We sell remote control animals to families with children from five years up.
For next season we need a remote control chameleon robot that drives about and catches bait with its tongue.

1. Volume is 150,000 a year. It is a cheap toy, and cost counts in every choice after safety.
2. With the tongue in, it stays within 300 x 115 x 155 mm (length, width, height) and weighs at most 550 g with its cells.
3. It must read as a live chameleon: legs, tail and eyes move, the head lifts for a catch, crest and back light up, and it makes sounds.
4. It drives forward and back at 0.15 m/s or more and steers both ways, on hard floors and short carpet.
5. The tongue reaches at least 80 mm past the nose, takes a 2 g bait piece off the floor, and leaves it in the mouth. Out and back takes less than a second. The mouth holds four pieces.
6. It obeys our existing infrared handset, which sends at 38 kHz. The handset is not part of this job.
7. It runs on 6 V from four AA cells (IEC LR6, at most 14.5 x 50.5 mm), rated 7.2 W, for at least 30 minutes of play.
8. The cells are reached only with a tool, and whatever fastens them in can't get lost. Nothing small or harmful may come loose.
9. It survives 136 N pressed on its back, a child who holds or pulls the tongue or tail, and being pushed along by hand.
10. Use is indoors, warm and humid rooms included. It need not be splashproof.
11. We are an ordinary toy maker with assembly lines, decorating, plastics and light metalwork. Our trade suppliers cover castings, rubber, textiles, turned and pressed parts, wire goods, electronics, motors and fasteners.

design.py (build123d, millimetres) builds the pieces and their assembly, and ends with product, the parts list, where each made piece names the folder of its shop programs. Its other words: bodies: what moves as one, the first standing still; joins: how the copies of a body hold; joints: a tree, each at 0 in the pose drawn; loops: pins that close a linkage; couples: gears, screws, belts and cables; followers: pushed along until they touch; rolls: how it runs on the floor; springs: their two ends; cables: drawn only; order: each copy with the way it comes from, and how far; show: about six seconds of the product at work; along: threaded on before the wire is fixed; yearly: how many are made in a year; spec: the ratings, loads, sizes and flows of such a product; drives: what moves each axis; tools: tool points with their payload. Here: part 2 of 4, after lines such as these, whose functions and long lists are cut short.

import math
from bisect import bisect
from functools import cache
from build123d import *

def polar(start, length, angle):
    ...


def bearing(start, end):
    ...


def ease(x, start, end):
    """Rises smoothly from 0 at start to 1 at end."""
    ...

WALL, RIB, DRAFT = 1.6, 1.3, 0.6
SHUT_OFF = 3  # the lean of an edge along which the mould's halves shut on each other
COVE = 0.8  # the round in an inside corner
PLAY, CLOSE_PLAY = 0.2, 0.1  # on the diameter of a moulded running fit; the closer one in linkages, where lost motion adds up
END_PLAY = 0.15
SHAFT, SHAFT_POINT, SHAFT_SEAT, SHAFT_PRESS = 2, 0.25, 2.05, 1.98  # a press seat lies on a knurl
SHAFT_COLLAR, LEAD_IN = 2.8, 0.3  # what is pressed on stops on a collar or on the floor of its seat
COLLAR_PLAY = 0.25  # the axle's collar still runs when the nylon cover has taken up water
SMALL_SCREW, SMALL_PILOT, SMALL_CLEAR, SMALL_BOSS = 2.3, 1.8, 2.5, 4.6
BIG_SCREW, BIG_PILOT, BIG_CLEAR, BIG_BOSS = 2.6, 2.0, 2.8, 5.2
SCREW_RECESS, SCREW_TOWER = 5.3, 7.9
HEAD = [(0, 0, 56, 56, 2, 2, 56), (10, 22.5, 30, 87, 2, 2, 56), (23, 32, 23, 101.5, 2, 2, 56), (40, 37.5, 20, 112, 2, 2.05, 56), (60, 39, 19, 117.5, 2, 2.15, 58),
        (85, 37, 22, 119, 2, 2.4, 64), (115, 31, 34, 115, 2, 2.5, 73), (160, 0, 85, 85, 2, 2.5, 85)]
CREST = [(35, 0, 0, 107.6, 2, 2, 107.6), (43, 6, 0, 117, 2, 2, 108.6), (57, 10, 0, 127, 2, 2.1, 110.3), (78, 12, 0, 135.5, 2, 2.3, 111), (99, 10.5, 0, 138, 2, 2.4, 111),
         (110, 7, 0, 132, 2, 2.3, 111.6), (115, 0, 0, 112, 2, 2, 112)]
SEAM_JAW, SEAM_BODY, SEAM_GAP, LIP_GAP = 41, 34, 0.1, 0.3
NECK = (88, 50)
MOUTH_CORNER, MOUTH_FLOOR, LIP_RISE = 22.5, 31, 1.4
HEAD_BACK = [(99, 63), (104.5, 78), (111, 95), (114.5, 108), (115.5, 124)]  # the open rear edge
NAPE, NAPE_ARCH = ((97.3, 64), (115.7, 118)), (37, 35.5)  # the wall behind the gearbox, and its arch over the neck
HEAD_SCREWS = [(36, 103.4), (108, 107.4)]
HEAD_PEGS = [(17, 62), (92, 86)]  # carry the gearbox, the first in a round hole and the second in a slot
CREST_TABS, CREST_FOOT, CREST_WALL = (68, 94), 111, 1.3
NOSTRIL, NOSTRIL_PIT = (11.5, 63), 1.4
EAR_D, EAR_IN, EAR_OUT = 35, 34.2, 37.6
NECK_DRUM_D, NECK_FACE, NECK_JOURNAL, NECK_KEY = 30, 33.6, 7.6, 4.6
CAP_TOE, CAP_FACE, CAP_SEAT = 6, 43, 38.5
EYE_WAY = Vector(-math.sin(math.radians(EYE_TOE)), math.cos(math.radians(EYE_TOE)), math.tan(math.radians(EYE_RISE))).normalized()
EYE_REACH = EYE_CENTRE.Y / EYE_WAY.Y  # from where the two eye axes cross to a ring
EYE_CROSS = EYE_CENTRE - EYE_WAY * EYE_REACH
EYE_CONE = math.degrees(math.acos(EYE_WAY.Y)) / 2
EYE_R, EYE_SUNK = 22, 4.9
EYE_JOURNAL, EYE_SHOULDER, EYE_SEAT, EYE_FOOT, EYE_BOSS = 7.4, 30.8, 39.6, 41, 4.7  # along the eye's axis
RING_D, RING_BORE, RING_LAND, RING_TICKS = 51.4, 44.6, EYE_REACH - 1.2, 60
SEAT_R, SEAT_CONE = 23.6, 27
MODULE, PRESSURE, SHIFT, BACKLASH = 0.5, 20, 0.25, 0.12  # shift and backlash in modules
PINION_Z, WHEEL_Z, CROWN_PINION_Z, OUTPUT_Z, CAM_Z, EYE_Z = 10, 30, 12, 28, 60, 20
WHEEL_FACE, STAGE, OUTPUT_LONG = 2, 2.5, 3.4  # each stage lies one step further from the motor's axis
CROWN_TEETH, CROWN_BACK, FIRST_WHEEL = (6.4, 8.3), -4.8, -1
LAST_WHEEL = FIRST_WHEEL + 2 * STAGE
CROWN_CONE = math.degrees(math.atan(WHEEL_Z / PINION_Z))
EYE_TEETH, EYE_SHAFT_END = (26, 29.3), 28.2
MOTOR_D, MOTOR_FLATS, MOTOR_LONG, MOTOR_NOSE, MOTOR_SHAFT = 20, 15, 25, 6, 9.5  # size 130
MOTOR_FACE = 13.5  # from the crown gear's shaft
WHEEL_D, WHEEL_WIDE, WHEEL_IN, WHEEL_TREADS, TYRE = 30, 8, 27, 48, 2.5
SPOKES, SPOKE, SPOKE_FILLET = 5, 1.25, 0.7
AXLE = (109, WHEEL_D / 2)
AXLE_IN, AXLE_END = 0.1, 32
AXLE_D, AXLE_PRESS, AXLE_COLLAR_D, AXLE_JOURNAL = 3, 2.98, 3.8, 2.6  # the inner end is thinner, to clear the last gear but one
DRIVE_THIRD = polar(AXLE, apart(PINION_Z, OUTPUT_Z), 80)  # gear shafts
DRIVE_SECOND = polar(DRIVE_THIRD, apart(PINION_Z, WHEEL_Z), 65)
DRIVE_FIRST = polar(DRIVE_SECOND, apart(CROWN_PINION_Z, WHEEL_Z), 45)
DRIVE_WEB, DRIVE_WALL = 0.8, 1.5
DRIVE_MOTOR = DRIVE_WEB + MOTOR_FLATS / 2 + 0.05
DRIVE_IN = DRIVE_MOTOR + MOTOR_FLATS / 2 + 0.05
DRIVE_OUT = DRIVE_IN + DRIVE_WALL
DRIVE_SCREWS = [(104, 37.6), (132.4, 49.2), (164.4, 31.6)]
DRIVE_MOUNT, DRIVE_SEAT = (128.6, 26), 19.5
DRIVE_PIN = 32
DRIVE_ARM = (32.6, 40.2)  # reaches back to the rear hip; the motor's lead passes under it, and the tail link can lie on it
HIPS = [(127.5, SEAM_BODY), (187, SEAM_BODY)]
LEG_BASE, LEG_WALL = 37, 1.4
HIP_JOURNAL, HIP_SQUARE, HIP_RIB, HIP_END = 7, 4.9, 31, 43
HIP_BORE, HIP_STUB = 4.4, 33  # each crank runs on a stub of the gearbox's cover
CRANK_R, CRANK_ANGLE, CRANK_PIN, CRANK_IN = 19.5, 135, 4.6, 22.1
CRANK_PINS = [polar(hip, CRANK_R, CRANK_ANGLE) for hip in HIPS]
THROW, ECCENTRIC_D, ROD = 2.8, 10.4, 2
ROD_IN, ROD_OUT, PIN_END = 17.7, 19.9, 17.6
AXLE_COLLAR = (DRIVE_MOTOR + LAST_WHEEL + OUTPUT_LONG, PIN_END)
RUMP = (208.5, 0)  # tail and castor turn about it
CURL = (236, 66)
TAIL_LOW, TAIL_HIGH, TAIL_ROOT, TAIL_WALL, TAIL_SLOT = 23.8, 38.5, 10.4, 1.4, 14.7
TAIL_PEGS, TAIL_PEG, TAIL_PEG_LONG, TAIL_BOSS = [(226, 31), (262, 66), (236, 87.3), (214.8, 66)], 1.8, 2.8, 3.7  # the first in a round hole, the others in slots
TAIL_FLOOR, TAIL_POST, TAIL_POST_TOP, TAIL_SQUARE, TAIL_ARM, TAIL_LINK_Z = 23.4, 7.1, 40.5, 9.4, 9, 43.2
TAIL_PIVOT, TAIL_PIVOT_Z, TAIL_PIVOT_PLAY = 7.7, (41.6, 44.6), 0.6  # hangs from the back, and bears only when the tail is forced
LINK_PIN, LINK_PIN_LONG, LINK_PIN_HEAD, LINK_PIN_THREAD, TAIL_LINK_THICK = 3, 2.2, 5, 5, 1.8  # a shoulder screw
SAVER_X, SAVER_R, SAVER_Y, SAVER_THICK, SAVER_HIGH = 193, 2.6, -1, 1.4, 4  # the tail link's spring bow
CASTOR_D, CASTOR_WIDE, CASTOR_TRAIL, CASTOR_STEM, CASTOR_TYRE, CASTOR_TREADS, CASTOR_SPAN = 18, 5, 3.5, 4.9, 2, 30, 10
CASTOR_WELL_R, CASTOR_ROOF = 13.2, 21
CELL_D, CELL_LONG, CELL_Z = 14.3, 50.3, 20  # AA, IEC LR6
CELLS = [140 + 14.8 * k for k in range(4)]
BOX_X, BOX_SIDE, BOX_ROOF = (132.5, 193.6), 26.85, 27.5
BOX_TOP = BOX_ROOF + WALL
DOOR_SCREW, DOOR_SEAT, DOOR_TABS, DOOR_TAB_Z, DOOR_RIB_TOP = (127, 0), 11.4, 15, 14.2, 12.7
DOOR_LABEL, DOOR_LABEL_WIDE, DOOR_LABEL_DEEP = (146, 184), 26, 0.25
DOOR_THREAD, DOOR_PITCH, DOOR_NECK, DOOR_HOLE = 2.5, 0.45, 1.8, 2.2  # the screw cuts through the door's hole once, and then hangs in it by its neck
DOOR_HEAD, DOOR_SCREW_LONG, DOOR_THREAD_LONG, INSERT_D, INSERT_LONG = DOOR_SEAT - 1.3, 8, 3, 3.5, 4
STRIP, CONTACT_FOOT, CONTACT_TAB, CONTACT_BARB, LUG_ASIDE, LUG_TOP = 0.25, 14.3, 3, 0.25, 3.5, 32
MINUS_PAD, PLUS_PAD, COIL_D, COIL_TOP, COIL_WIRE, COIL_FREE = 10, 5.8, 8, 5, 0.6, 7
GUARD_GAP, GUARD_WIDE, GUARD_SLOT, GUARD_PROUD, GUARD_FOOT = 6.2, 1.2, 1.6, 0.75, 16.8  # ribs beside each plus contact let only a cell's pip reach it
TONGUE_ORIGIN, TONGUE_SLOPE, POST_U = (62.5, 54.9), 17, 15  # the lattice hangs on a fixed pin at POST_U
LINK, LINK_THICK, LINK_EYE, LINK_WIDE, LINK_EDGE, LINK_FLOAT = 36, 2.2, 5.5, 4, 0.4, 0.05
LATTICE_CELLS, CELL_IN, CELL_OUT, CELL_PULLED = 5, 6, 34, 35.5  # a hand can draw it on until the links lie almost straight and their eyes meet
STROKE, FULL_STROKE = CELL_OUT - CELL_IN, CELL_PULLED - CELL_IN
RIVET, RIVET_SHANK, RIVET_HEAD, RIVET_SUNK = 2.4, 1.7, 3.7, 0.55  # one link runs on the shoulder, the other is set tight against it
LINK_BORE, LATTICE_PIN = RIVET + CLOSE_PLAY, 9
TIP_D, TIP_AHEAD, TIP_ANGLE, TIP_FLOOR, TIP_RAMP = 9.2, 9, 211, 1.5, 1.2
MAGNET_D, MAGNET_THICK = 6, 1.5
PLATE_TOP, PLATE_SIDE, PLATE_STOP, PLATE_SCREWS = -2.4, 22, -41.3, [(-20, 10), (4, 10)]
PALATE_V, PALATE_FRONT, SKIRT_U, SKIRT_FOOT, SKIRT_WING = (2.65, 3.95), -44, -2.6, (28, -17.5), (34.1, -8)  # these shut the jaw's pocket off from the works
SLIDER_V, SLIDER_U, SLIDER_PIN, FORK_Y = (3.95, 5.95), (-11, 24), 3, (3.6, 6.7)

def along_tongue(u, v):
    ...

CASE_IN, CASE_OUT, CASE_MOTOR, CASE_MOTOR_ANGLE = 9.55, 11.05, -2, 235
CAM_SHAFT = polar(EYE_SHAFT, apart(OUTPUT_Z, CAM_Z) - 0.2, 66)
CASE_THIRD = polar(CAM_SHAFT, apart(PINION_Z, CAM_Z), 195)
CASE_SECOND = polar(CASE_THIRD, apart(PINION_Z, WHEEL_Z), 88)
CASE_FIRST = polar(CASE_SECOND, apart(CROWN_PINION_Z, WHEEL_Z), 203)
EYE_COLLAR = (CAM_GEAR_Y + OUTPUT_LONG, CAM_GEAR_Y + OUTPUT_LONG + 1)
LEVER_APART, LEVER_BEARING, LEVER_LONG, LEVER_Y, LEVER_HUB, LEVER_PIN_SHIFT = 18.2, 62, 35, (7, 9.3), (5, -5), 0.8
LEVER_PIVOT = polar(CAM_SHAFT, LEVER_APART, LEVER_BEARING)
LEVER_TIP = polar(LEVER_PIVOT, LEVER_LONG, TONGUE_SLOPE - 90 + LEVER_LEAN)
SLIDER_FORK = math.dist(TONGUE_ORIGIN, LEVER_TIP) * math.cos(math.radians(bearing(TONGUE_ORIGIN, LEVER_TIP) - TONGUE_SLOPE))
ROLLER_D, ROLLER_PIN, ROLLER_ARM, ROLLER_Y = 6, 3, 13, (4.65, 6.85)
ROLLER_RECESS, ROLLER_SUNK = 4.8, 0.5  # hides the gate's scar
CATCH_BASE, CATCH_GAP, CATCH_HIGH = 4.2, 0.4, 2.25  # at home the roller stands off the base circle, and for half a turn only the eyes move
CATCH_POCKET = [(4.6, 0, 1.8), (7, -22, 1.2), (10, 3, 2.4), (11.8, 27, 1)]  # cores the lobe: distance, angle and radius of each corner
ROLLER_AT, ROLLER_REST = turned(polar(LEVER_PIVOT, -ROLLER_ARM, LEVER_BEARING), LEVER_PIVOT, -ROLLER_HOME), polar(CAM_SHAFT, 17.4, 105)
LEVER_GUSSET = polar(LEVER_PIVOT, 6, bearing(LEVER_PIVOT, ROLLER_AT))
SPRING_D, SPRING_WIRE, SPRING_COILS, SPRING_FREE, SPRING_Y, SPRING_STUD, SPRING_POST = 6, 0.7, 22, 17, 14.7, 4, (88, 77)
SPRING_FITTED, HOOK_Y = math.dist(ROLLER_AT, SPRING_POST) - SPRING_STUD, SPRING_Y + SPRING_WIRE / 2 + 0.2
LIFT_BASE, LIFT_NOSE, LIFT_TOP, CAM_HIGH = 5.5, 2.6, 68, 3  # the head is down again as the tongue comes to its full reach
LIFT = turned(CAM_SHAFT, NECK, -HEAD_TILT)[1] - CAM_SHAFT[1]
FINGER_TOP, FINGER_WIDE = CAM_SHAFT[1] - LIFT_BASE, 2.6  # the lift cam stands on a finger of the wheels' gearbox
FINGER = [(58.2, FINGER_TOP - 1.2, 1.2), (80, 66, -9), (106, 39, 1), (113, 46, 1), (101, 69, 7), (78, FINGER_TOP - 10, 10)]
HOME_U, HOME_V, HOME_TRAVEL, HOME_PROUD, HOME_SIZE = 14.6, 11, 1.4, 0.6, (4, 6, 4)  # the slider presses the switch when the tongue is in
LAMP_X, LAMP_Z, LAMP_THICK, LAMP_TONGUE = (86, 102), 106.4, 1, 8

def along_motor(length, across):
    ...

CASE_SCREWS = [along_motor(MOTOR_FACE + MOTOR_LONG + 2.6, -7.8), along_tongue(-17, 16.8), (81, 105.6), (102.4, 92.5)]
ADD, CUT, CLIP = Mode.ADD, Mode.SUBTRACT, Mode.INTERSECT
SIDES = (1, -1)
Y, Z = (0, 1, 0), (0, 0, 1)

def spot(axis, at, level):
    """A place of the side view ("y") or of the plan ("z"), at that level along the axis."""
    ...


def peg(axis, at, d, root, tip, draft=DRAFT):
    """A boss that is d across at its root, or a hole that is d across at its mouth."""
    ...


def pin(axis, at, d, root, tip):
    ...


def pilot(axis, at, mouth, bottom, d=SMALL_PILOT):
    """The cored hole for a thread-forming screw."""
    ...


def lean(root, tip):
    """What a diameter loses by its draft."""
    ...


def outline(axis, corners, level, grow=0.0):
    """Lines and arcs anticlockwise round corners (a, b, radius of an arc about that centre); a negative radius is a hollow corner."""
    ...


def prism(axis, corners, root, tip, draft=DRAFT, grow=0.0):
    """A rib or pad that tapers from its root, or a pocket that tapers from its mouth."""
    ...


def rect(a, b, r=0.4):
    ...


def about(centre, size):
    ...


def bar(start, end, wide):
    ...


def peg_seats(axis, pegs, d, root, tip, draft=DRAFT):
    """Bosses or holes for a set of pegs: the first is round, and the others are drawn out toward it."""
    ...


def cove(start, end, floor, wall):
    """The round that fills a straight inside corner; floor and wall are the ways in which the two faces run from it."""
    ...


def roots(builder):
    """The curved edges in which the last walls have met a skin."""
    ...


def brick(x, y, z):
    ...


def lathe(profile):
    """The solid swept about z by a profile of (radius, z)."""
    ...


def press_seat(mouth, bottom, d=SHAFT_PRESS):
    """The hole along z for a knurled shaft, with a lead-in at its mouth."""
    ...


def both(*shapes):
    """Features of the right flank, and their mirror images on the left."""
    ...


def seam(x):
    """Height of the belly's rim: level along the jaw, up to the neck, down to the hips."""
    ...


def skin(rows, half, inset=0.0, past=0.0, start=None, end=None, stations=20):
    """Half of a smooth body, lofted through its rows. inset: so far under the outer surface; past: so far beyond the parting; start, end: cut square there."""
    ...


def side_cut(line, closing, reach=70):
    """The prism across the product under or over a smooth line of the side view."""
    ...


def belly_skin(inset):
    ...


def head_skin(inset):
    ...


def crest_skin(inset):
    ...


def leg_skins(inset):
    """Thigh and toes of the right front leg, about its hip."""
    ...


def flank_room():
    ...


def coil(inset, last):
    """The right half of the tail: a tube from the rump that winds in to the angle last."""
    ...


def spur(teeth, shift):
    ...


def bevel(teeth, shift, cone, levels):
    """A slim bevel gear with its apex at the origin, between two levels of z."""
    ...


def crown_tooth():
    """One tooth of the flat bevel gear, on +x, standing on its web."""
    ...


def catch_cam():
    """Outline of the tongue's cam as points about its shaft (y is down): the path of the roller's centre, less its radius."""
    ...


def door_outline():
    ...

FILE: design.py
@cache
def make_battery_door():
    with BuildPart() as room:
        add(belly_skin(WALL))
        add([prism("z", rect((BOX_X[0] + 1.5, BOX_X[1] + 1), about(y, 1.2)), 5, DOOR_RIB_TOP) for y in (-19, -7, 0, 7, 19)], mode=CUT)
        add(prism("z", bar(DOOR_SCREW, (BOX_X[0] - 1, 0), 12), 5, DOOR_SEAT), mode=CUT)
        add(both(prism("z", rect((BOX_X[1] - 1.8, BOX_X[1] + 1), about(DOOR_TABS, 6)), 5, DOOR_TAB_Z + 1.2)), mode=CUT)
    with BuildPart() as door:
        add(belly_skin(0))
        add(room.part, mode=CUT)
        add(door_outline(), mode=CLIP)
        add(both(prism("z", rect((BOX_X[1] - 1.5, BOX_X[1] + 2.4), about(DOOR_TABS, 5.4)), DOOR_TAB_Z, DOOR_TAB_Z + 1.4, 0)))
        add([pin("z", DOOR_SCREW, DOOR_HOLE, 0, 20), pin("z", DOOR_SCREW, SCREW_RECESS, 0, DOOR_HEAD), pin("y", (CELLS[-1], CELL_Z), CELL_D + 0.2, -30, 30)], mode=CUT)
        add(prism("z", rect(DOOR_LABEL, about(0, DOOR_LABEL_WIDE), 1), 12, 0, 0) - belly_skin(DOOR_LABEL_DEEP), mode=CUT)  # the label's recess
    return door.part


def contact_tab(top):
    """The right edge of the tab from the plate up, with the barb that bites into the box's roof."""
    half = CONTACT_TAB / 2
    return [(half, BOX_ROOF), (half, BOX_ROOF + 0.4), (half + CONTACT_BARB, BOX_ROOF + 0.4), (half, BOX_ROOF + 1.3), (half, top)]


def contact(edges, tab_top, slots=()):
    """A flat battery contact in the product's heights, about its tab. A slot passes a guard rib.."""
    edge = [(CONTACT_TAB / 2, BOX_ROOF - 1), *contact_tab(tab_top)[1:]]
    with BuildPart() as plate:
        with BuildSketch(Plane.XZ):
            with Locations((sum(edges) / 2, CONTACT_FOOT)):
                RectangleRounded(edges[1] - edges[0], BOX_ROOF - CONTACT_FOOT, 0.4, align=(Align.CENTER, Align.MIN))
            Polygon(*edge, *((-x, z) for x, z in reversed(edge)), align=None)
            for x in slots:
                with Locations((x, GUARD_FOOT - 0.3)):
                    Rectangle(GUARD_SLOT, BOX_ROOF, align=(Align.CENTER, Align.MIN), mode=CUT)
        extrude(amount=STRIP / 2, both=True)
    return plate.part


HALF_PITCH = (CELLS[1] - CELLS[0]) / 2
BRIDGE_CONTACT = ((-HALF_PITCH - MINUS_PAD / 2, HALF_PITCH + PLUS_PAD / 2), BOX_TOP, [HALF_PITCH - (GUARD_GAP + GUARD_WIDE) / 2])
END_CONTACT, PLUS_CONTACT = ((-CONTACT_TAB / 2 - 1, LUG_ASIDE + MINUS_PAD / 2), LUG_TOP), (about(0, PLUS_PAD), LUG_TOP)


def make_bridge_contact():
    return contact(*BRIDGE_CONTACT)


def make_end_contact():
    return contact(*END_CONTACT)


def make_plus_contact():
    return contact(*PLUS_CONTACT)


def make_switch_slider():
    """About the switch's lever; z points out through the flank."""
    with BuildPart() as slider:
        with BuildSketch(Plane.XY.offset(6.1)):
            RectangleRounded(13, 6, 1)
        extrude(amount=1.1)
        add([prism("z", rect(about(0, 4), about(0, 3.8), 0.6), 7.1, 13.4), prism("z", rect(about(0, 5.4), about(0, 5.4), 0.6), 6.2, 3.6)])
        add(prism("z", rect(about(0, 3.1), about(0, 3.1), 0.1), 3.5, 6.1, 0), mode=CUT)
    return slider.part


# ================================================================ head
EYE_PLANES = {side: Plane(EYE_CROSS, z_dir=(EYE_WAY.X, EYE_WAY.Y * side, EYE_WAY.Z)) for side in SIDES}


def eye_collar(inset):
    """The mound round the right eye."""
    top = RING_LAND - inset
    return EYE_PLANES[1] * lathe([(0, top - 7), (RING_D / 2 + 6.4 - inset, top - 7), (RING_D / 2 + 0.1 - inset / 2, top), (0, top)])


def eye_socket():
    """The tapered seat of the right eye ring, with the land round it."""
    slope = math.tan(math.radians(SEAT_CONE))
    return EYE_PLANES[1] * lathe([(0, RING_LAND - 8), (SEAT_R - 8 * slope, RING_LAND - 8), (SEAT_R, RING_LAND), (RING_D / 2 + 0.05, RING_LAND - 0.02), (RING_D / 2 + 8, RING_LAND + 5), (0, RING_LAND + 5)])


def ear_pocket():
    return peg("y", NECK, EAR_D + 1.9, EAR_OUT + 8, EAR_OUT).fuse(peg("y", NECK, EAR_D - 2 * RIB, EAR_OUT + 1, EAR_IN + WALL))


def crest_opening(grow):
    """The crest's own outline, run out through the head's rear edge."""
    return [crest_skin(-0.15 - grow), prism("y", rect((CREST[-1][0] - 4, 125), (CREST_FOOT - 0.2, 125)), -1, 4.8 + grow, grow=grow)]


def head_side_view():
    """The head's outline from the lip round the ear to the open back."""
    lip = [(x, seam(x) + LIP_GAP + LIP_RISE * (1 - ease(x, 12, 28))) for x in range(-6, 80, 4)]
    return side_cut(lip, [NECK, (130, NECK[1]), (130, 130), (-6, 130)]) - side_cut([(93, 50), *HEAD_BACK, (115.5, 132)], [(140, 132), (140, 40), (93, 40)], 80)


def nostril(r):
    return Solid.extrude(Face(Wire([Edge.make_ellipse(0.8 * r, r, Plane(spot("y", NOSTRIL, 5), (1, 0, 0), (0, 1, 0)))])), (0, 30, 0))


def palate():
    """The roof of the mouth, before the gearbox and beside the mouth plate.."""
    level, thick = sum(PALATE_V) / 2, 1.2
    front = along_tongue(PALATE_FRONT - 1, level)
    return [prism("y", bar((-2, front[1] + 0.3), front, thick), -1, 42, -0.5), prism("y", bar(along_tongue(PALATE_FRONT - 1.5, level), along_tongue(SKIRT_U + 0.5, level), thick), PLATE_SIDE + WALL + 0.5, 42, -0.5)]


@cache
def head_half():
    """What both halves share, on the right side."""
    with BuildPart() as room:
        add(head_skin(WALL))
        add(palate(), mode=CUT)
        fillet([edge for edge in room.edges(Select.NEW) if edge.center().Y > 0], COVE)
        arch = Solid.extrude(Face(Wire([Edge.make_ellipse(*NAPE_ARCH, Plane((90, 0, NECK[1]), Y, (1, 0, 0)))])), (30, 0, 0))
        add(prism("y", bar(*NAPE, 1.1), -2, 40, -DRAFT) - arch, mode=CUT)
        fillet(roots(room).sort_by(SortBy.LENGTH)[-2:], COVE)
        add(eye_collar(WALL) - palate())
        add(EYE_PLANES[1] * lathe([(0, RING_LAND - 1.7), (RING_D / 2 + 0.6, RING_LAND - 1.7), (RING_D / 2 + 12, RING_LAND + 5.5), (0, RING_LAND + 5.5)]), mode=CUT)  # backs the eye's land
        add([boss - hole for boss, hole in zip(peg_seats("y", HEAD_PEGS, 5.6, CASE_OUT, 45, -DRAFT), peg_seats("y", HEAD_PEGS, 3.15, CASE_OUT, 46))], mode=CUT)
        add([prism("y", rect(about(x, 8.8), (CREST_FOOT - 1.4, CREST_FOOT + 3)), 12.4, 30, -DRAFT) for x in CREST_TABS], mode=CUT)
        add(nostril(2.3 + RIB) - skin(HEAD, "side", NOSTRIL_PIT + RIB, start=3, end=22, stations=8), mode=CUT)  # backs the pit
    with BuildPart() as half:
        add([head_skin(0), eye_collar(0)])
        add(room.part, mode=CUT)
        add(head_side_view(), mode=CLIP)
        add(peg("y", NECK, NECK_DRUM_D + 1, 20, EAR_IN + 0.1), mode=CUT)
        add(peg("y", NECK, EAR_D, EAR_IN, EAR_OUT + 0.5))
        add([eye_socket(), ear_pocket(), *crest_opening(0)], mode=CUT)
        add(peg("y", NECK, NECK_JOURNAL + 3.2, EAR_IN + 1, EAR_OUT + 1.5))
        add(peg("y", NECK, NECK_JOURNAL + PLAY, NECK_FACE, 45, -DRAFT), mode=CUT)
        add([prism("y", rect(about(x, 6.3), (CREST_FOOT - 0.1, CREST_FOOT + 1.5)), 12, 15.4, 0) for x in CREST_TABS], mode=CUT)
        add([groove - skin(HEAD, "side", deep, start=3, end=22, stations=8) for groove, deep in ((nostril(5.5) - nostril(4.3), 0.4), (nostril(2.3), NOSTRIL_PIT))], mode=CUT)
    return half.part


def head_recesses():
    return [peg("y", at, SCREW_RECESS - 0.5, 1 + WALL, 35, -DRAFT) for at in HEAD_SCREWS]


@cache
def make_head_right():
    with BuildPart() as half:
        add(head_half())
        add([peg("y", at, SCREW_TOWER - 0.7, 0, 30, -DRAFT) & head_skin(WALL / 2) for at in HEAD_SCREWS])
        add([*head_recesses(), *(pin("y", at, SMALL_CLEAR, -1, 4) for at in HEAD_SCREWS), *(pin("y", at, SMALL_BOSS + 0.1, -1, 1) for at in HEAD_SCREWS)], mode=CUT)
    return half.part


@cache
def make_head_left():
    with BuildPart() as half:
        add(head_half())
        add([(peg("y", at, SMALL_BOSS, 0, 30, -DRAFT) & head_skin(WALL / 2)).fuse(pin("y", at, SMALL_BOSS - 0.02, -1, 1)) for at in HEAD_SCREWS])
        add(prism("y", bar(HEAD_SCREWS[1], polar(HEAD_SCREWS[1], 2.8, bearing(*NAPE) - 90), 2 * RIB), 0, 30, -DRAFT) & head_skin(WALL / 2))  # ties the rear boss to the nape
        add([pilot("y", at, -2, 11) for at in HEAD_SCREWS], mode=CUT)
        mirror(about=Plane.XZ, mode=Mode.REPLACE)
    return half.part


@cache
def make_crest():
    with BuildPart() as crest:
        add(crest_skin(0))
        add([prism("z", rect(about(x, 6), (-14.8, 14.8)), CREST_FOOT + 0.1, CREST_FOOT + 1.4, 0) for x in CREST_TABS])
        add(crest_skin(CREST_WALL), mode=CUT)
    return crest.part


def cap_dome(inset):
    """The cap's shell; its face is toed toward the tail."""
    r = EAR_D / 2 - 0.1
    profile = [(0, -9), (r + 0.6 - inset, -9), (r - 0.4 - inset, -2.6), (r - 1.2 - inset, -1.2 - inset / 2), (r - 3.2 - inset / 2, -0.1 - inset), (8, 0.8 - inset), (0, 1 - inset)]
    return Pos(0, 0, CAP_FACE) * Rot(0, CAP_TOE, 0) * lathe(profile)


def make_hub_cap():
    """About the neck's axis; z points outward."""
    with BuildPart() as cap:
        add(cap_dome(0))
        add(Pos(0, 0, CAP_FACE) * Rot(0, CAP_TOE, 0) * lathe([(4.4, 0.3), (7.6, 0.3), (6.9, 1.6), (5.1, 1.6)]))
        add(cap_dome(RIB), mode=CUT)
        split(bisect_by=Plane.XY.offset(EAR_OUT + 0.25))
        add([peg("z", (0, 0), NECK_JOURNAL, NECK_FACE, CAP_FACE + 0.3, -DRAFT), prism("z", rect(about(0, NECK_KEY), about(0, NECK_KEY)), NECK_FACE + 0.1, NECK_FACE - 1.3, 0)])
        add(peg("z", (0, 0), NECK_JOURNAL + 1.8, CAP_FACE + 0.2, EAR_OUT + 1.75))
        add([peg("z", (0, 0), SCREW_RECESS + 0.3, CAP_FACE + 4, CAP_SEAT), pin("z", (0, 0), BIG_CLEAR, 30, 45)], mode=CUT)
    return cap.part


def make_eye_ring():
    """Bezel and bearing of an eye, along the eye's axis."""
    land, slope, bore, foot = RING_LAND, math.tan(math.radians(SEAT_CONE)), (EYE_JOURNAL + PLAY) / 2, EYE_SHOULDER + 0.2
    with BuildPart() as ring:
        with BuildSketch(Plane.XZ):
            Polygon((bore, foot), (bore + 1.3, foot), (bore + 1.4, land - 1.4), (SEAT_R - 0.03 - 1.4 * slope, land - 1.4), (SEAT_R - 0.03, land), (RING_D / 2, land), (RING_D / 2 - 0.1, land + 1.2),
                    (RING_BORE / 2 + 0.5, land + 1.8), (RING_BORE / 2, land + 1.8), (RING_BORE / 2 - 0.05, land), (bore + 1.4, land), (bore + 1.3, land + 6), (bore - 0.1, land + 6), align=None)
        revolve(axis=Axis.Z)
        tick = Solid.extrude(Face(Wire.make_polygon([(0, 0.15, 0), (0, 0.5, 1), (0, -0.5, 1), (0, -0.15, 0)])), (3, 0, 0))
        with PolarLocations(0, RING_TICKS):
            add(Pos(RING_BORE / 2 + 0.9, 0, land + 1.42) * Rot(0, 12, 0) * tick, mode=CUT)
    return ring.part


def make_eye():
    centre, rim = EYE_REACH - EYE_SUNK, RING_LAND + 0.25
    with BuildPart() as eye:
        with Locations((0, 0, centre)):
            Sphere(EYE_R)
            Sphere(EYE_R - RIB, mode=CUT)
        split(bisect_by=Plane.XY.offset(rim))
        add([peg("z", (0, 0), EYE_BOSS, EYE_FOOT, centre + EYE_R - 0.8, -DRAFT), prism("z", bar((-2.8, 0), (2.8, 0), 1.1), EYE_FOOT + 0.3, centre + EYE_R - 1, -DRAFT)])  # boss and key
        add(pilot("z", (0, 0), EYE_FOOT, EYE_FOOT + 10), mode=CUT)
    return eye.part


def make_eye_gear():
    """Its hollow journal runs in the ring and takes the eye's key.."""
    with BuildPart() as gear:
        add(bevel(EYE_Z, 0, EYE_CONE, EYE_TEETH))
        add([pin("z", (0, 0), EYE_JOURNAL + 1.8, EYE_TEETH[1] - 0.1, EYE_SHOULDER), peg("z", (0, 0), EYE_JOURNAL, EYE_SHOULDER, EYE_FOOT + 2)])
        add([peg("z", (0, 0), 5, EYE_TEETH[0], EYE_SEAT), pin("z", (0, 0), SMALL_CLEAR, 0, 50), pin("z", (0, 0), EYE_BOSS + PLAY, EYE_FOOT, 50), brick((-5, 5), about(0, 1.3), (EYE_FOOT + 0.2, 50))], mode=CUT)
    return gear.part


def make_eye_pinion():
    with BuildPart() as gear:
        add(bevel(EYE_Z, 0, EYE_CONE, EYE_TEETH))
        add(peg("z", (0, 0), 5, EYE_TEETH[0] + 0.1, PLATE_SIDE + END_PLAY))
        add(press_seat(PLATE_SIDE + END_PLAY, EYE_SHAFT_END), mode=CUT)
    return gear.part


def knurled_shaft(long, *collars):
    with BuildPart() as shaft:
        Cylinder(SHAFT / 2, long, align=(Align.CENTER, Align.CENTER, Align.MIN))
        chamfer(shaft.edges().filter_by(GeomType.CIRCLE), SHAFT_POINT)
        for start, end in collars:
            add(pin("z", (0, 0), SHAFT_COLLAR, start, end))
    return shaft.part


def make_eye_shaft():
    return knurled_shaft(2 * EYE_SHAFT_END, [EYE_SHAFT_END + y for y in EYE_COLLAR])


# ================================================================ gear trains; in the crown gear z = 0 is the motor's axis
def make_motor_pinion():
    with BuildPart() as gear:
        add(bevel(PINION_Z, SHIFT, 90 - CROWN_CONE, CROWN_TEETH))
        add(peg("z", (0, 0), 4.4, CROWN_TEETH[1], MOTOR_FACE - 2))
        add(pin("z", (0, 0), SHAFT_PRESS, 0, 20), mode=CUT)
    return gear.part


def make_crown_gear():
    with BuildPart() as gear:
        add(pin("z", (0, 0), 2 * CROWN_TEETH[1] + 0.1, CROWN_BACK, CROWN_BACK + 1.1))
        with PolarLocations(0, WHEEL_Z):
            add(crown_tooth())
        with BuildSketch(Plane.XY.offset(CROWN_BACK + 1)):
            add(spur(CROWN_PINION_Z, SHIFT))
        extrude(amount=FIRST_WHEEL + STAGE - CROWN_BACK - 1)
        add(pin("z", (0, 0), SHAFT + PLAY, -10, 10), mode=CUT)
    return gear.part


def make_compound_gear():
    with BuildPart() as gear:
        with BuildSketch():
            add(spur(WHEEL_Z, -SHIFT))
        extrude(amount=WHEEL_FACE)
        with BuildSketch():
            add(spur(PINION_Z, SHIFT))
        extrude(amount=2 * STAGE)
        add(pin("z", (0, 0), SHAFT + PLAY, -1, 10), mode=CUT)
    return gear.part


def last_gear(hub, bore):
    """The gear that is pressed on an axle or on the eye shaft."""
    with BuildPart() as gear:
        with BuildSketch():
            add(spur(OUTPUT_Z, -SHIFT))
        extrude(amount=STAGE)
        add(pin("z", (0, 0), hub, 0, OUTPUT_LONG))
        add(press_seat(OUTPUT_LONG, 0, bore), mode=CUT)
    return gear.part


def make_output_gear():
    return last_gear(6, AXLE_PRESS)


def make_eye_shaft_gear():
    return last_gear(5, SHAFT_PRESS)


def make_cam_gear():
    """The last gear of the head's train, with the lift cam on one face and the tongue's cam on the other."""
    lobe, nose = catch_cam(), polar((0, 0), LIFT_BASE + LIFT - LIFT_NOSE, 90 + LIFT_TOP)
    lift = [(0, 0, LIFT_BASE), (*nose, LIFT_NOSE)]
    with BuildPart() as gear:
        with BuildSketch():
            add(spur(CAM_Z, -SHIFT))
        extrude(amount=STAGE)
        add([prism("z", lift, 0, -CAM_HIGH, 0) - prism("z", lift, 0, -CAM_HIGH, 0, -WALL), pin("z", (0, 0), 4.4, 0, -CAM_HIGH)])
        with BuildSketch(Plane.XY.offset(STAGE)):
            with BuildLine():
                Spline(*lobe)
                ThreePointArc(lobe[-1], polar((0, 0), -CATCH_BASE, bearing((0, 0), lobe[len(lobe) // 2])), lobe[0])
            make_face()
        extrude(amount=CATCH_HIGH)
        add([prism("z", [(*polar((0, 0), at, angle), r) for at, angle, r in CATCH_POCKET], STAGE, STAGE + CATCH_HIGH, 0), pin("z", (0, 0), SHAFT + PLAY, -5, 10)], mode=CUT)
    return gear.part


def gear_seats(shafts, motor, web, cover):
    """Bosses that leave a train its end play: those that rise from the web, and those that hang from the cover."""
    levels = [(CROWN_BACK, FIRST_WHEEL + STAGE), (FIRST_WHEEL, LAST_WHEEL), (FIRST_WHEEL + STAGE, LAST_WHEEL + STAGE)]
    return ([peg("y", at, 3.9, motor + low - END_PLAY, web - 0.3, -DRAFT) for at, (low, high) in zip(shafts, levels)],
            [peg("y", at, 3.9, motor + high + END_PLAY, cover + 0.3, -DRAFT) for at, (low, high) in zip(shafts, levels)])


# ================================================================ wheel gearbox
DRIVE_SHAFTS = [DRIVE_FIRST, DRIVE_SECOND, DRIVE_THIRD]
DRIVE_BACK = DRIVE_FIRST[0] + MOTOR_FACE + MOTOR_LONG + 0.1
POCKET_R = MOTOR_D / 2 + 0.2 + DRIVE_WALL
DRIVE_UPPER = [(DRIVE_BACK + DRIVE_WALL - 2, DRIVE_FIRST[1] + POCKET_R - 2, 2), (*DRIVE_FIRST, POCKET_R), (*DRIVE_SECOND, 9.8), (*DRIVE_THIRD, 9.8)]
DRIVE_CASE = [(*AXLE, 9.3), (126, DRIVE_FIRST[1] - POCKET_R - 4, -4), (DRIVE_BACK + DRIVE_WALL - 2, DRIVE_FIRST[1] - POCKET_R + 2, 2), *DRIVE_UPPER]


def make_drive_frame():
    """A web with walls and bosses on both faces: one motor and its train lie on each. Its finger reaches into the head."""
    front, axis = DRIVE_FIRST[0] + MOTOR_FACE - 0.1, DRIVE_FIRST[1]
    with BuildPart() as frame:
        add([prism("y", DRIVE_CASE, 0, DRIVE_IN), prism("y", FINGER, 0, FINGER_WIDE / 2, 0)])
        add(prism("y", DRIVE_CASE, DRIVE_WEB, DRIVE_IN + 0.1, -DRAFT, -DRIVE_WALL), mode=CUT)
        add(prism("y", rect(about(DRIVE_BACK + 0.7, 5), about(axis, 15)), DRIVE_IN + 0.1, DRIVE_WEB), mode=CUT)
        add([prism("y", rect((front - 1.5, front), (axis + way * (MOTOR_NOSE / 2 + 0.05), axis + way * (POCKET_R - 0.8))), 0.5, DRIVE_IN - 0.3) for way in SIDES])
        add([peg("y", at, SMALL_BOSS + lean(0, DRIVE_IN), 0, DRIVE_IN) for at in DRIVE_SCREWS])
        add([*gear_seats(DRIVE_SHAFTS, DRIVE_MOTOR, DRIVE_WEB, DRIVE_IN)[0], peg("y", AXLE, 5.6, 0.5, DRIVE_MOTOR + 1)])
        add([*(peg("y", at, SHAFT_SEAT, 0, 20, -DRAFT) for at in DRIVE_SHAFTS), peg("y", AXLE, AXLE_JOURNAL + 0.1, 0, 20, -DRAFT), *(pilot("y", at, DRIVE_IN, 0) for at in DRIVE_SCREWS)], mode=CUT)
        mirror(about=Plane.XZ)
    return frame.part

@cache
def make_drive_cover_right():
    x, rear = DRIVE_MOUNT[0], DRIVE_SCREWS[2]
    edge = [(*AXLE, 9.3), (x, DRIVE_SEAT + 2, 2), (x + 2.6, BOX_TOP - 0.3, -0.6), (rear[0], rear[1] + 0.4, 2.5), *DRIVE_UPPER[:2], (*DRIVE_SCREWS[0], 2.6)]
    with BuildPart() as cover:
        add([prism("y", corners, DRIVE_IN, DRIVE_OUT, 0) for corners in (edge, rect((DRIVE_BACK - 2, HIPS[1][0] + 3.5), DRIVE_ARM, 2))] + [pin("y", HIPS[1], 8.8, DRIVE_IN, DRIVE_OUT)])
        for hip in HIPS:
            add([peg("y", hip, 7, DRIVE_OUT, CRANK_IN - END_PLAY), peg("y", hip, HIP_BORE - CLOSE_PLAY, CRANK_IN - END_PLAY, HIP_STUB - LEAD_IN * 2), peg("y", hip, HIP_BORE - CLOSE_PLAY - lean(CRANK_IN - END_PLAY, HIP_STUB - LEAD_IN * 2), HIP_STUB - LEAD_IN * 2, HIP_STUB, 30)])
            add([peg("y", hip, 4, DRIVE_IN, CRANK_IN - WALL), peg("y", hip, 2, CRANK_IN - WALL, HIP_STUB - 1.2)], mode=CUT)
        add(gear_seats(DRIVE_SHAFTS, DRIVE_MOTOR, DRIVE_WEB, DRIVE_IN)[1])
        add(prism("y", rect(about(x, 4.2), (DRIVE_SEAT - 0.1, DRIVE_SEAT + 8.4), 0.6), DRIVE_OUT - 0.5, DRIVE_MOUNT[1] + 2.6))
        add([*(pin("y", at, SHAFT_SEAT, 0, DRIVE_PIN / 2 + 0.3) for at in DRIVE_SHAFTS), pin("y", AXLE, AXLE_COLLAR_D + COLLAR_PLAY, 0, 20), *(pin("y", at, SMALL_CLEAR, 0, 20) for at in DRIVE_SCREWS)], mode=CUT)
        add(pilot("z", DRIVE_MOUNT, DRIVE_SEAT - 1, DRIVE_SEAT + 7.2), mode=CUT)
    return cover.part


def make_drive_cover_left():
    with BuildPart() as cover:
        add(make_drive_cover_right())
        mirror(about=Plane.XZ, mode=Mode.REPLACE)
    return cover.part


def make_axle():
    """Its collar runs in the cover, between the output gear and the eccentric. It is thinner from the gear inward."""
    r, journal, collar, end = AXLE_D / 2, AXLE_JOURNAL / 2, AXLE_COLLAR_D / 2, AXLE_END - AXLE_IN
    seat, low, high = [y - AXLE_IN for y in (DRIVE_MOTOR + LAST_WHEEL, *AXLE_COLLAR)]
    with BuildPart() as shaft:
        add(lathe([(0, 0), (journal - SHAFT_POINT, 0), (journal, SHAFT_POINT), (journal, seat - SHAFT_POINT), (r, seat), (r, low), (collar, low), (collar, high), (r, high),
                   (r, end - SHAFT_POINT), (r - SHAFT_POINT, end), (0, end)]))
    return shaft.part


# ================================================================ wheels, legs and tail
def rim(d, wide, boss=2.3):
    """A spoked rim from z = 0, with its web and a lip for the tyre on the far face. The pockets between the spokes are rounded all round."""
    with BuildPart() as pocket:
        with BuildSketch(Plane.XZ):
            Polygon((boss, 0), (d / 2 - 1.25, 0), (d / 2 - 1.4, wide - 0.4), (boss + 0.15, wide - 0.4), align=None)
        revolve(axis=Axis.Z, revolution_arc=360 / SPOKES)
        add([prism("z", bar((0, 0), polar((0, 0), d, 360 / SPOKES * k), SPOKE), wide, -0.1, 1) for k in range(2)], mode=CUT)
        fillet([edge for edge in pocket.edges() if edge.center().Z > 1], SPOKE_FILLET)
    with BuildPart() as hub:
        with BuildSketch(Plane.XZ):
            Polygon((0, 0), (d / 2 - 0.15, 0), (d / 2, wide), (d / 2 + 0.8, wide), (d / 2 + 0.8, wide + 0.9), (0, wide + 0.9), align=None)
        revolve(axis=Axis.Z)
        with PolarLocations(0, SPOKES):
            add(pocket.part, mode=CUT)
    return hub.part


def tyre(d, thick, wide, treads):
    with BuildPart() as band:
        with BuildSketch():
            Circle(d / 2)
            Circle(0.975 * (d / 2 - thick), mode=CUT)  # stretched over the rim
            with PolarLocations(d / 2, treads):
                Circle(0.45, mode=CUT)
        extrude(amount=wide)
    return band.part


def make_wheel_hub():
    with BuildPart() as hub:
        add(rim(WHEEL_D - 2 * TYRE, WHEEL_WIDE, 2.8))
        add([press_seat(0, AXLE_END - WHEEL_IN, AXLE_PRESS), pin("z", (0, 0), 1.1, 0, WHEEL_WIDE - 1)], mode=CUT)
    return hub.part


def make_tyre():
    return tyre(WHEEL_D, TYRE, WHEEL_WIDE, WHEEL_TREADS)


def make_castor_hub():
    with BuildPart() as hub:
        add(rim(CASTOR_D - 2 * CASTOR_TYRE, CASTOR_WIDE))
        add(pin("z", (0, 0), SHAFT + PLAY, -1, 10), mode=CUT)
    return hub.part


def make_castor_tyre():
    return tyre(CASTOR_D, CASTOR_TYRE, CASTOR_WIDE, CASTOR_TREADS)


def make_castor_axle():
    return knurled_shaft(CASTOR_SPAN)


def make_castor_fork():
    """About its stem, in the product's heights."""
    top, gap, axle = CASTOR_ROOF, CASTOR_WIDE / 2 + 0.7, (CASTOR_TRAIL, CASTOR_D / 2)
    with BuildPart() as fork:
        add(prism("z", rect((-3.6, 7.4), about(0, 2 * gap + 4), 0.8), top, top - 2.2))
        cheek = prism("y", [(*axle, 2.8), (5.6, top - 1.8, 1), (-1.8, top - 1.8, 1)], 0, 8, 0) & prism("z", rect((-9, 12), (gap - 0.1, gap + 1.8)), top, 4)
        add(both(cheek))
        add(peg("z", (0, 0), CASTOR_STEM, top, TAIL_POST_TOP + 0.2))
        add([pin("y", axle, SHAFT_PRESS, -8, 8), pilot("z", (0, 0), TAIL_POST_TOP + 0.2, TAIL_POST_TOP - 10)], mode=CUT)
    return fork.part


def make_eccentric():
    """About the axle."""
    with BuildPart() as eccentric:
        add([pin("z", (THROW, 0), ECCENTRIC_D, PIN_END, ROD_OUT), pin("z", (THROW, 0), ECCENTRIC_D + 2, ROD_OUT, ROD_OUT + 1), pin("z", (0, 0), 5.6, ROD_OUT, ROD_OUT + 3.6)])
        add(press_seat(PIN_END, 30, AXLE_PRESS), mode=CUT)
    return eccentric.part


def rod(long, first, second, first_wall=1.5):
    """A flat rod along x with two eyes of these bores.."""
    with BuildPart() as part:
        with BuildSketch():
            with Locations((long / 2, 0)):
                Rectangle(long, 4)
            for x, d, wall in ((0, first, first_wall), (long, second, 1.5)):
                with Locations((x, 0)):
                    Circle(d / 2 + wall)
                    Circle(d / 2, mode=CUT)
        extrude(amount=ROD)
    return part.part


def make_eccentric_rod():
    return rod(math.hypot(math.dist(AXLE, CRANK_PINS[0]), THROW), ECCENTRIC_D + PLAY, CRANK_PIN + CLOSE_PLAY, 1.1)


def make_coupling_rod():
    return rod(HIPS[1][0] - HIPS[0][0], CRANK_PIN + CLOSE_PLAY, CRANK_PIN + CLOSE_PLAY)


def make_hip_crank():
    """About the hip, the arm on +x."""
    square = [(*polar((0, 0), (HIP_SQUARE / 2 - 0.4) * math.sqrt(2), 90 * k), 0.4) for k in range(4)]
    with BuildPart() as crank:
        add(prism("z", [(0, 0, 4.7), (CRANK_R, 0, 3.4)], CRANK_IN + 2, CRANK_IN))
        add([peg("z", (0, 0), 8.9, CRANK_IN + 1, HIP_RIB - 0.4), peg("z", (0, 0), HIP_JOURNAL + 0.1, HIP_RIB - 1, HIP_END), prism("z", square, HIP_END - 0.5, HIP_END + 3)])
        add(peg("z", (CRANK_R, 0), CRANK_PIN, CRANK_IN + 1, PIN_END))
        add([peg("z", (0, 0), HIP_BORE, CRANK_IN - END_PLAY, HIP_END - 1.5), pilot("z", (CRANK_R, 0), PIN_END, PIN_END + 5.5)], mode=CUT)
    return crank.part


@cache
def make_leg_a():
    """Right front and left rear leg, about the hip."""
    with BuildPart() as room:
        add(leg_skins(LEG_WALL))
        add(prism("y", rect(about(0, HIP_SQUARE + 2.1), about(0, HIP_SQUARE + 2.1), 1.4), HIP_END, 55, -DRAFT), mode=CUT)
    with BuildPart() as leg:
        add(leg_skins(0))
        add([room.part, flank_room(), brick((-60, 60), (0, LEG_BASE), (-60, 60))], mode=CUT)
        add(prism("y", rect(about(0, HIP_SQUARE + 0.1), about(0, HIP_SQUARE + 0.1)), HIP_END - 1, HIP_END + 4.7, 0), mode=CUT)
    return leg.part


def make_leg_b():
    """Left front and right rear leg."""
    with BuildPart() as leg:
        add(make_leg_a())
        mirror(about=Plane.XZ, mode=Mode.REPLACE)
    return leg.part


def curl_web(inset):
    """The plate that closes the grooves between the tail's turns."""
    return peg("y", (CURL[0] + 2.3, CURL[1] - 2.6), 46 - 2 * inset, -inset / 2, 4 - inset)


def tail_fork():
    """The slot with which the tail slides onto its lever from behind."""
    return prism("y", rect((185, RUMP[0] + TAIL_SQUARE / 2), (15, 45)), TAIL_SQUARE / 2 + 0.05, -2, -SHUT_OFF)


@cache
def tail_half():
    root = RUMP[0] + TAIL_SQUARE / 2
    with BuildPart() as room:
        add([coil(TAIL_WALL, 326), curl_web(TAIL_WALL)])
        add(peg_seats("y", TAIL_PEGS, TAIL_BOSS, 0, 12, -1), mode=CUT)
        add([prism("y", bar((root + 0.8, 20), (root + 0.8, 42), 1.3), -1, 12, -DRAFT), prism("y", bar((198, 31), (root + 0.5, 31), RIB), 3, 12, -DRAFT)], mode=CUT)
    with BuildPart() as half:
        add([coil(0, 886), curl_web(0)])
        add([room.part, tail_fork()], mode=CUT)
    return half.part


def make_tail_right():
    with BuildPart() as half:
        add(tail_half())
        add([peg("y", at, TAIL_PEG, 0, -TAIL_PEG_LONG) for at in TAIL_PEGS])
        chamfer([edge for face in half.faces().group_by(Axis.Y)[0] for edge in face.edges()], LEAD_IN)
    return half.part


def make_tail_left():
    with BuildPart() as half:
        add(tail_half())
        add(peg_seats("y", TAIL_PEGS, TAIL_PEG + 0.05, 0, 4.5), mode=CUT)
        mirror(about=Plane.XZ, mode=Mode.REPLACE)
    return half.part


def make_tail_lever():
    """A square sleeve on the rump's post, with a collar round the back's pivot and an arm for the link.."""
    low, top, eye, foot = TAIL_HIGH + 0.2, TAIL_POST_TOP - 0.1, (0, TAIL_ARM), TAIL_FLOOR + 0.1
    with BuildPart() as lever:
        add(prism("z", [(0, 0, 6.2), (*eye, 3)], low, top, 0))
        add(prism("z", rect(about(0, TAIL_SQUARE), about(0, TAIL_SQUARE), 1.5), low + 0.1, foot))
        add([peg("z", (0, 0), TAIL_PIVOT + TAIL_PIVOT_PLAY + 2 * RIB, top, TAIL_PIVOT_Z[1]), pin("z", eye, SMALL_BOSS, low - 0.6, TAIL_LINK_Z - LINK_PIN_LONG / 2)])
        add([peg("z", (0, 0), TAIL_POST + CLOSE_PLAY, foot, top), peg("z", (0, 0), TAIL_PIVOT + TAIL_PIVOT_PLAY, top, TAIL_PIVOT_Z[1], -DRAFT), pin("z", eye, SMALL_PILOT, 30, 50)], mode=CUT)
    return lever.part


TAIL_EYE = (RUMP[0], TAIL_ARM)
LINK_Y = (PIN_END + 0.5, ROD_OUT - 0.05)  # as the tail swings, the eye slides inward


def make_tail_link():
    """A straight bar from an upright eye on the right rear crank to a level, flared one on the tail's lever, with a bow that gives if the tail is forced.."""
    (x, z), low, middle, eye = CRANK_PINS[1], TAIL_LINK_Z - TAIL_LINK_THICK / 2, sum(LINK_Y) / 2, CRANK_PIN / 2 + 1.6
    on_line = lambda at: (at, middle + (TAIL_ARM - middle) * (at - x) / (RUMP[0] - x))
    front, rear = (on_line(at) for at in about(SAVER_X, 2 * SAVER_R))
    with BuildPart() as link:
        with BuildSketch(Plane.XY.offset(low)):
            with BuildLine():
                Line(front, (front[0], SAVER_Y))
                CenterArc((SAVER_X, SAVER_Y), SAVER_R, 180, 180)
                Line((rear[0], SAVER_Y), rear)
            trace(line_width=SAVER_THICK)
        extrude(amount=SAVER_HIGH)
        add([prism("z", bar((x + 5.6, middle - 0.3), (front[0] - 0.5, front[1]), 2.4), low, low + SAVER_HIGH + 1.2), prism("z", bar((rear[0] + 0.5, rear[1]), on_line(RUMP[0] - 6), 2.4), low, low + SAVER_HIGH - 1, 0)])
        add(prism("z", [(*on_line(RUMP[0] - 8), 1.2), (*TAIL_EYE, LINK_PIN / 2 + 1.4)], low, low + TAIL_LINK_THICK, 0))
        add(prism("y", [(x - eye + 0.4, low + 0.5, 0.5), (x + 6.2, low + 0.5, 0.5), (x + 6.1, z - 0.9, 0.5), (x, z, eye)], *LINK_Y, 0))
        add([pin("y", (x, z), CRANK_PIN + CLOSE_PLAY, 10, 25), peg("z", TAIL_EYE, LINK_PIN + CLOSE_PLAY, low, low + TAIL_LINK_THICK, -6)], mode=CUT)
    return link.part


# ================================================================ tongue; these pieces stand in u, y, v
def link(eyes, *more):
    """A lattice link along x, its inner face on z = 0. eyes: place and bore; more: outlines that belong to it. The outer face is sunk for the rivets and chamfered to ride onto the mouth plate."""
    first, last = eyes[0][0], eyes[-1][0]
    with BuildPart() as part:
        with BuildSketch():
            SlotCenterPoint(((first + last) / 2, 0), (last, 0), LINK_WIDE)
            with Locations(*((x, 0) for x, bore in eyes)):
                Circle(LINK_EYE / 2)
            for corners in more:
                add(Face(outline("z", corners, 0)))
        extrude(amount=LINK_THICK)
        chamfer(part.faces().sort_by(Axis.Z)[-1].edges(), LINK_EDGE)
        for x, bore in eyes:
            with Locations((x, 0, LINK_THICK)):
                CounterBoreHole(bore / 2, (RIVET_HEAD + CLOSE_PLAY) / 2, RIVET_SUNK)
    return part.part


def make_tongue_link():
    """In the upper layer; it runs on the rivets' shoulders."""
    return link([(x, LINK_BORE) for x in (-LINK / 2, 0, LINK / 2)])


def make_lower_link():
    """The rivets are set in it."""
    return link([(x, RIVET_SHANK) for x in (-LINK / 2, 0, LINK / 2)])


def make_half_link():
    return link([(0, RIVET_SHANK), (LINK / 2, LINK_BORE)])


TIP = polar((0, 0), TIP_AHEAD, -TIP_ANGLE)


def make_tongue_tip():
    """The last lower link. A broad web carries the cup, which is moulded round the magnet; that is nipped between two core pins, and magnetised afterwards."""
    r, floor = TIP_D / 2, LINK_THICK - TIP_FLOOR
    with BuildPart() as tip:
        add(link([(0, LINK_BORE), (LINK / 2, RIVET_SHANK)], [(0, 0, LINK_EYE / 2 + 0.1), (LINK / 4, 0.1, 1.6), (*TIP, r - TIP_RAMP)]))
        add(Pos(TIP) * lathe([(0, -LINK_THICK), (r - 0.05, -LINK_THICK), (r, LINK_THICK - TIP_RAMP), (r - TIP_RAMP, LINK_THICK), (0, LINK_THICK)]))
        add([Pos(*TIP, floor - MAGNET_THICK) * make_magnet(), pin("z", TIP, 1.6, -5, 5)], mode=CUT)
    return tip.part


def make_lattice_pin():
    """Stepped like a rivet, to suit the links of both layers.."""
    with BuildPart() as part:
        Cylinder(RIVET / 2, LATTICE_PIN - LINK_THICK, align=(Align.CENTER, Align.CENTER, Align.MIN))
        Cylinder((RIVET_SHANK - CLOSE_PLAY) / 2, LATTICE_PIN, align=(Align.CENTER, Align.CENTER, Align.MIN))
        ends = part.edges().filter_by(GeomType.CIRCLE).sort_by(Axis.Z)
        chamfer([ends[0], ends[-1]], SHAFT_POINT)
    return part.part


def make_mouth_plate():
    """The tray under the lattice. Its notched front edge stops the disc over the jaw's pocket, and the magnet runs on and lets go. Its skirt hangs behind the pocket's wall, however far the head lifts."""
    side, top, under, rear, foot = PLATE_SIDE + WALL, PLATE_TOP, PLATE_TOP - WALL, POST_U + 1.5, LINK_THICK - LATTICE_PIN
    edge = [(-41, 2 - side, 2), (rear, 2 - side, 2), (rear, side - 2, 2), (-41, side - 2, 2), (-45.5, 19, 2), (PLATE_STOP - 10, 6, -10), (PLATE_STOP - 10, -6, -10), (-45.5, -19, 2)]
    with BuildPart() as plate:
        add([prism("z", edge, under, top - 0.9, 0, 0.3), prism("z", edge, top - 0.9, top, 60, 0.3)])  # the ramp leads the links on
        add(prism("z", bar((PLATE_STOP + 0.6, -8), (PLATE_STOP + 0.6, 8), RIB), top - 1, top - 3.4))
        ears = [prism("y", [(u - 4, top - 0.5, 0.5), (u + 3, top - 0.5, 0.5), (u, v, 2.9)], 20, 26, 0) for u, v in PLATE_SCREWS]
        add(both(*(ear & prism("z", rect((-40, 20), (PLATE_SIDE - 0.11, side + 0.11)), top - 1, 16) for ear in ears)))
        add(both(prism("z", rect((-38, PLATE_SCREWS[1][0]), (PLATE_SIDE - 0.11, side - 0.2)), top - 1, PALATE_V[1])))
        add(both(cove((-37.5, PLATE_SIDE - 0.08, top), (PLATE_SCREWS[1][0] + 3, PLATE_SIDE - 0.08, top), (0, -1, 0), Z)))
        add([prism("z", bar((SKIRT_U, -half), (SKIRT_U, half), thick), under, v) for (half, v), thick in ((SKIRT_FOOT, RIB), (SKIRT_WING, RIB + 0.1))])
        add([cove((u, -side, under), (u, side, under), (way, 0, 0), (0, 0, -1)) for u, way in zip(about(SKIRT_U, RIB + 0.06), (-1, 1))])
        add(both(prism("z", bar((SKIRT_U, side - 0.5), (SKIRT_U, SKIRT_WING[0]), RIB + 0.1), under, PALATE_V[0] - 0.3)))
        add([peg("z", (POST_U, 0), 5.4, top - 1, foot - 1.2), prism("z", bar((POST_U, -20), (POST_U, 20), RIB), top - 1, foot), prism("z", bar((SKIRT_U + 0.4, 0), (POST_U, 0), RIB), top - 1, foot)])  # hold the lattice's fixed pin
        add(Pos(POST_U, 0) * press_seat(top, foot, RIVET - 0.02), mode=CUT)
        add(both(*(pin("y", at, SMALL_CLEAR, PLATE_SIDE - 1, PLATE_SIDE + 4) for at in PLATE_SCREWS)), mode=CUT)
    return plate.part


def make_slider():
    (low, high), at, arm, end = SLIDER_V, (POST_U - CELL_IN, 0), (FINGER_WIDE / 2 + 0.5, CASE_IN - 1.65), POST_U + FULL_STROKE
    pin_end, tab = LATTICE_PIN - LINK_THICK, HOME_U - HOME_PROUD
    with BuildPart() as slider:
        with BuildSketch(Plane.XY.offset(low)):
            with Locations((sum(SLIDER_U) / 2, 0)):
                RectangleRounded(SLIDER_U[1] - SLIDER_U[0], 2 * CASE_IN - 0.3, 1)
            add(Face(outline("z", rect((tab, end), (-arm[0] - 1, arm[0]), 1), 0)), mode=CUT)  # passes the lift finger
            add(Face(outline("z", rect((0, end), arm, 1), 0)))
        extrude(amount=high - low)
        add(prism("z", bar((SLIDER_U[0] + 2, arm[0] + 0.9), (end - 1.2, arm[0] + 0.9), 1.6), low + 0.1, LINK_THICK + 0.15, 0))  # keeps the links on the fixed pin
        add(prism("z", bar((tab, FORK_Y[1] - 1), (SLIDER_FORK - 3, FORK_Y[1] - 1), 1.4), high - 0.1, high + 1.6))
        add(pin("z", at, 5.4, LINK_THICK + 0.15, pin_end + 1.1))
        add(Pos(at) * press_seat(LINK_THICK + 0.15, pin_end, RIVET - 0.02), mode=CUT)
        add([prism("z", rect((SLIDER_FORK + way * SLIDER_PIN / 2, SLIDER_FORK + way * 3.9), FORK_Y), high - 0.1, 15.5) for way in SIDES])
        add(prism("z", rect((tab - 2, tab + 0.05), (-arm[1], -arm[1] + 2.6)), high - 0.1, HOME_V + 1.3))  # presses the home switch
    return slider.part


def make_roller():
    with BuildPart() as roller:
        with BuildSketch():
            Circle(ROLLER_D / 2)
            Circle((ROLLER_PIN + PLAY) / 2, mode=CUT)
        extrude(amount=ROLLER_Y[1] - ROLLER_Y[0])
        add(peg("z", (0, 0), ROLLER_RECESS, 0, ROLLER_SUNK, 10), mode=CUT)
    return roller.part


def make_tongue_spring():
    """An extension spring that is hooked round two studs."""
    with BuildPart() as spring:
        with BuildSketch():
            Circle(SPRING_D / 2)
            Circle(SPRING_D / 2 - SPRING_WIRE, mode=CUT)
        extrude(amount=SPRING_FITTED)
    return spring.part


def spring_lip(at, angle, root, tip, draft=0, grow=0.0):
    """What stands out from a stud, away from the spring, to keep its hook on."""
    return prism("y", bar(at, polar(at, SPRING_STUD / 2, angle), 2.4), root, tip, draft, grow)


def spring_stud(at, angle, root):
    return [pin("y", at, SPRING_STUD, root, HOOK_Y + 1), spring_lip(at, angle, HOOK_Y, HOOK_Y + 1)]


LIP_ANGLES = (bearing(LEVER_PIVOT, ROLLER_AT) - 35, bearing(ROLLER_AT, SPRING_POST))


def make_tongue_lever():
    """A bell crank on a long hub. The short arm carries the roller and the spring's stud."""
    with BuildPart() as lever:
        add([prism("y", [(*LEVER_PIVOT, 4.3), (*at, r)], *LEVER_Y, 0) for at, r in ((ROLLER_AT, SPRING_STUD / 2 + 0.1), (LEVER_TIP, 2.2))])
        add([pin("y", LEVER_TIP, SLIDER_PIN, LEVER_Y[0], FORK_Y[0]), pin("y", ROLLER_AT, ROLLER_PIN, LEVER_Y[0], ROLLER_Y[0]), peg("y", LEVER_PIVOT, LEVER_HUB[0], LEVER_Y[0], LEVER_HUB[1])])
        add([*spring_stud(ROLLER_AT, LIP_ANGLES[0], LEVER_Y[1]), prism("y", bar(ROLLER_AT, LEVER_GUSSET, 2.4), LEVER_Y[1], CASE_OUT, 0)])
        add(peg("y", LEVER_PIVOT, SHAFT + CLOSE_PLAY, LEVER_Y[1], LEVER_HUB[1], -0.5), mode=CUT)
    return lever.part


# ================================================================ head gearbox
CASE_SHAFTS = [CASE_FIRST, CASE_SECOND, CASE_THIRD]
CASE_PINS = [*((at, 0) for at in (*CASE_SHAFTS, CAM_SHAFT)), (LEVER_PIVOT, LEVER_PIN_SHIFT)]  # place and middle
CASE_EDGE = [(*along_tongue(PALATE_FRONT + 0.6, 3.2), 0.6), (*along_tongue(SLIDER_U[1] + 1, 3.2), 0.6), (*CASE_SCREWS[3], 3), (101, LAMP_Z + 0.8, 2), (*LEVER_PIVOT, 3.8), (*ROLLER_REST, 2.4), (*CASE_SECOND, 8.3),
             (*CASE_FIRST, 7.8), (*along_motor(MOTOR_FACE, 9.6), 2), (*along_motor(29, 9.6), 2), (*along_motor(MOTOR_FACE + MOTOR_LONG, 3), 2)]
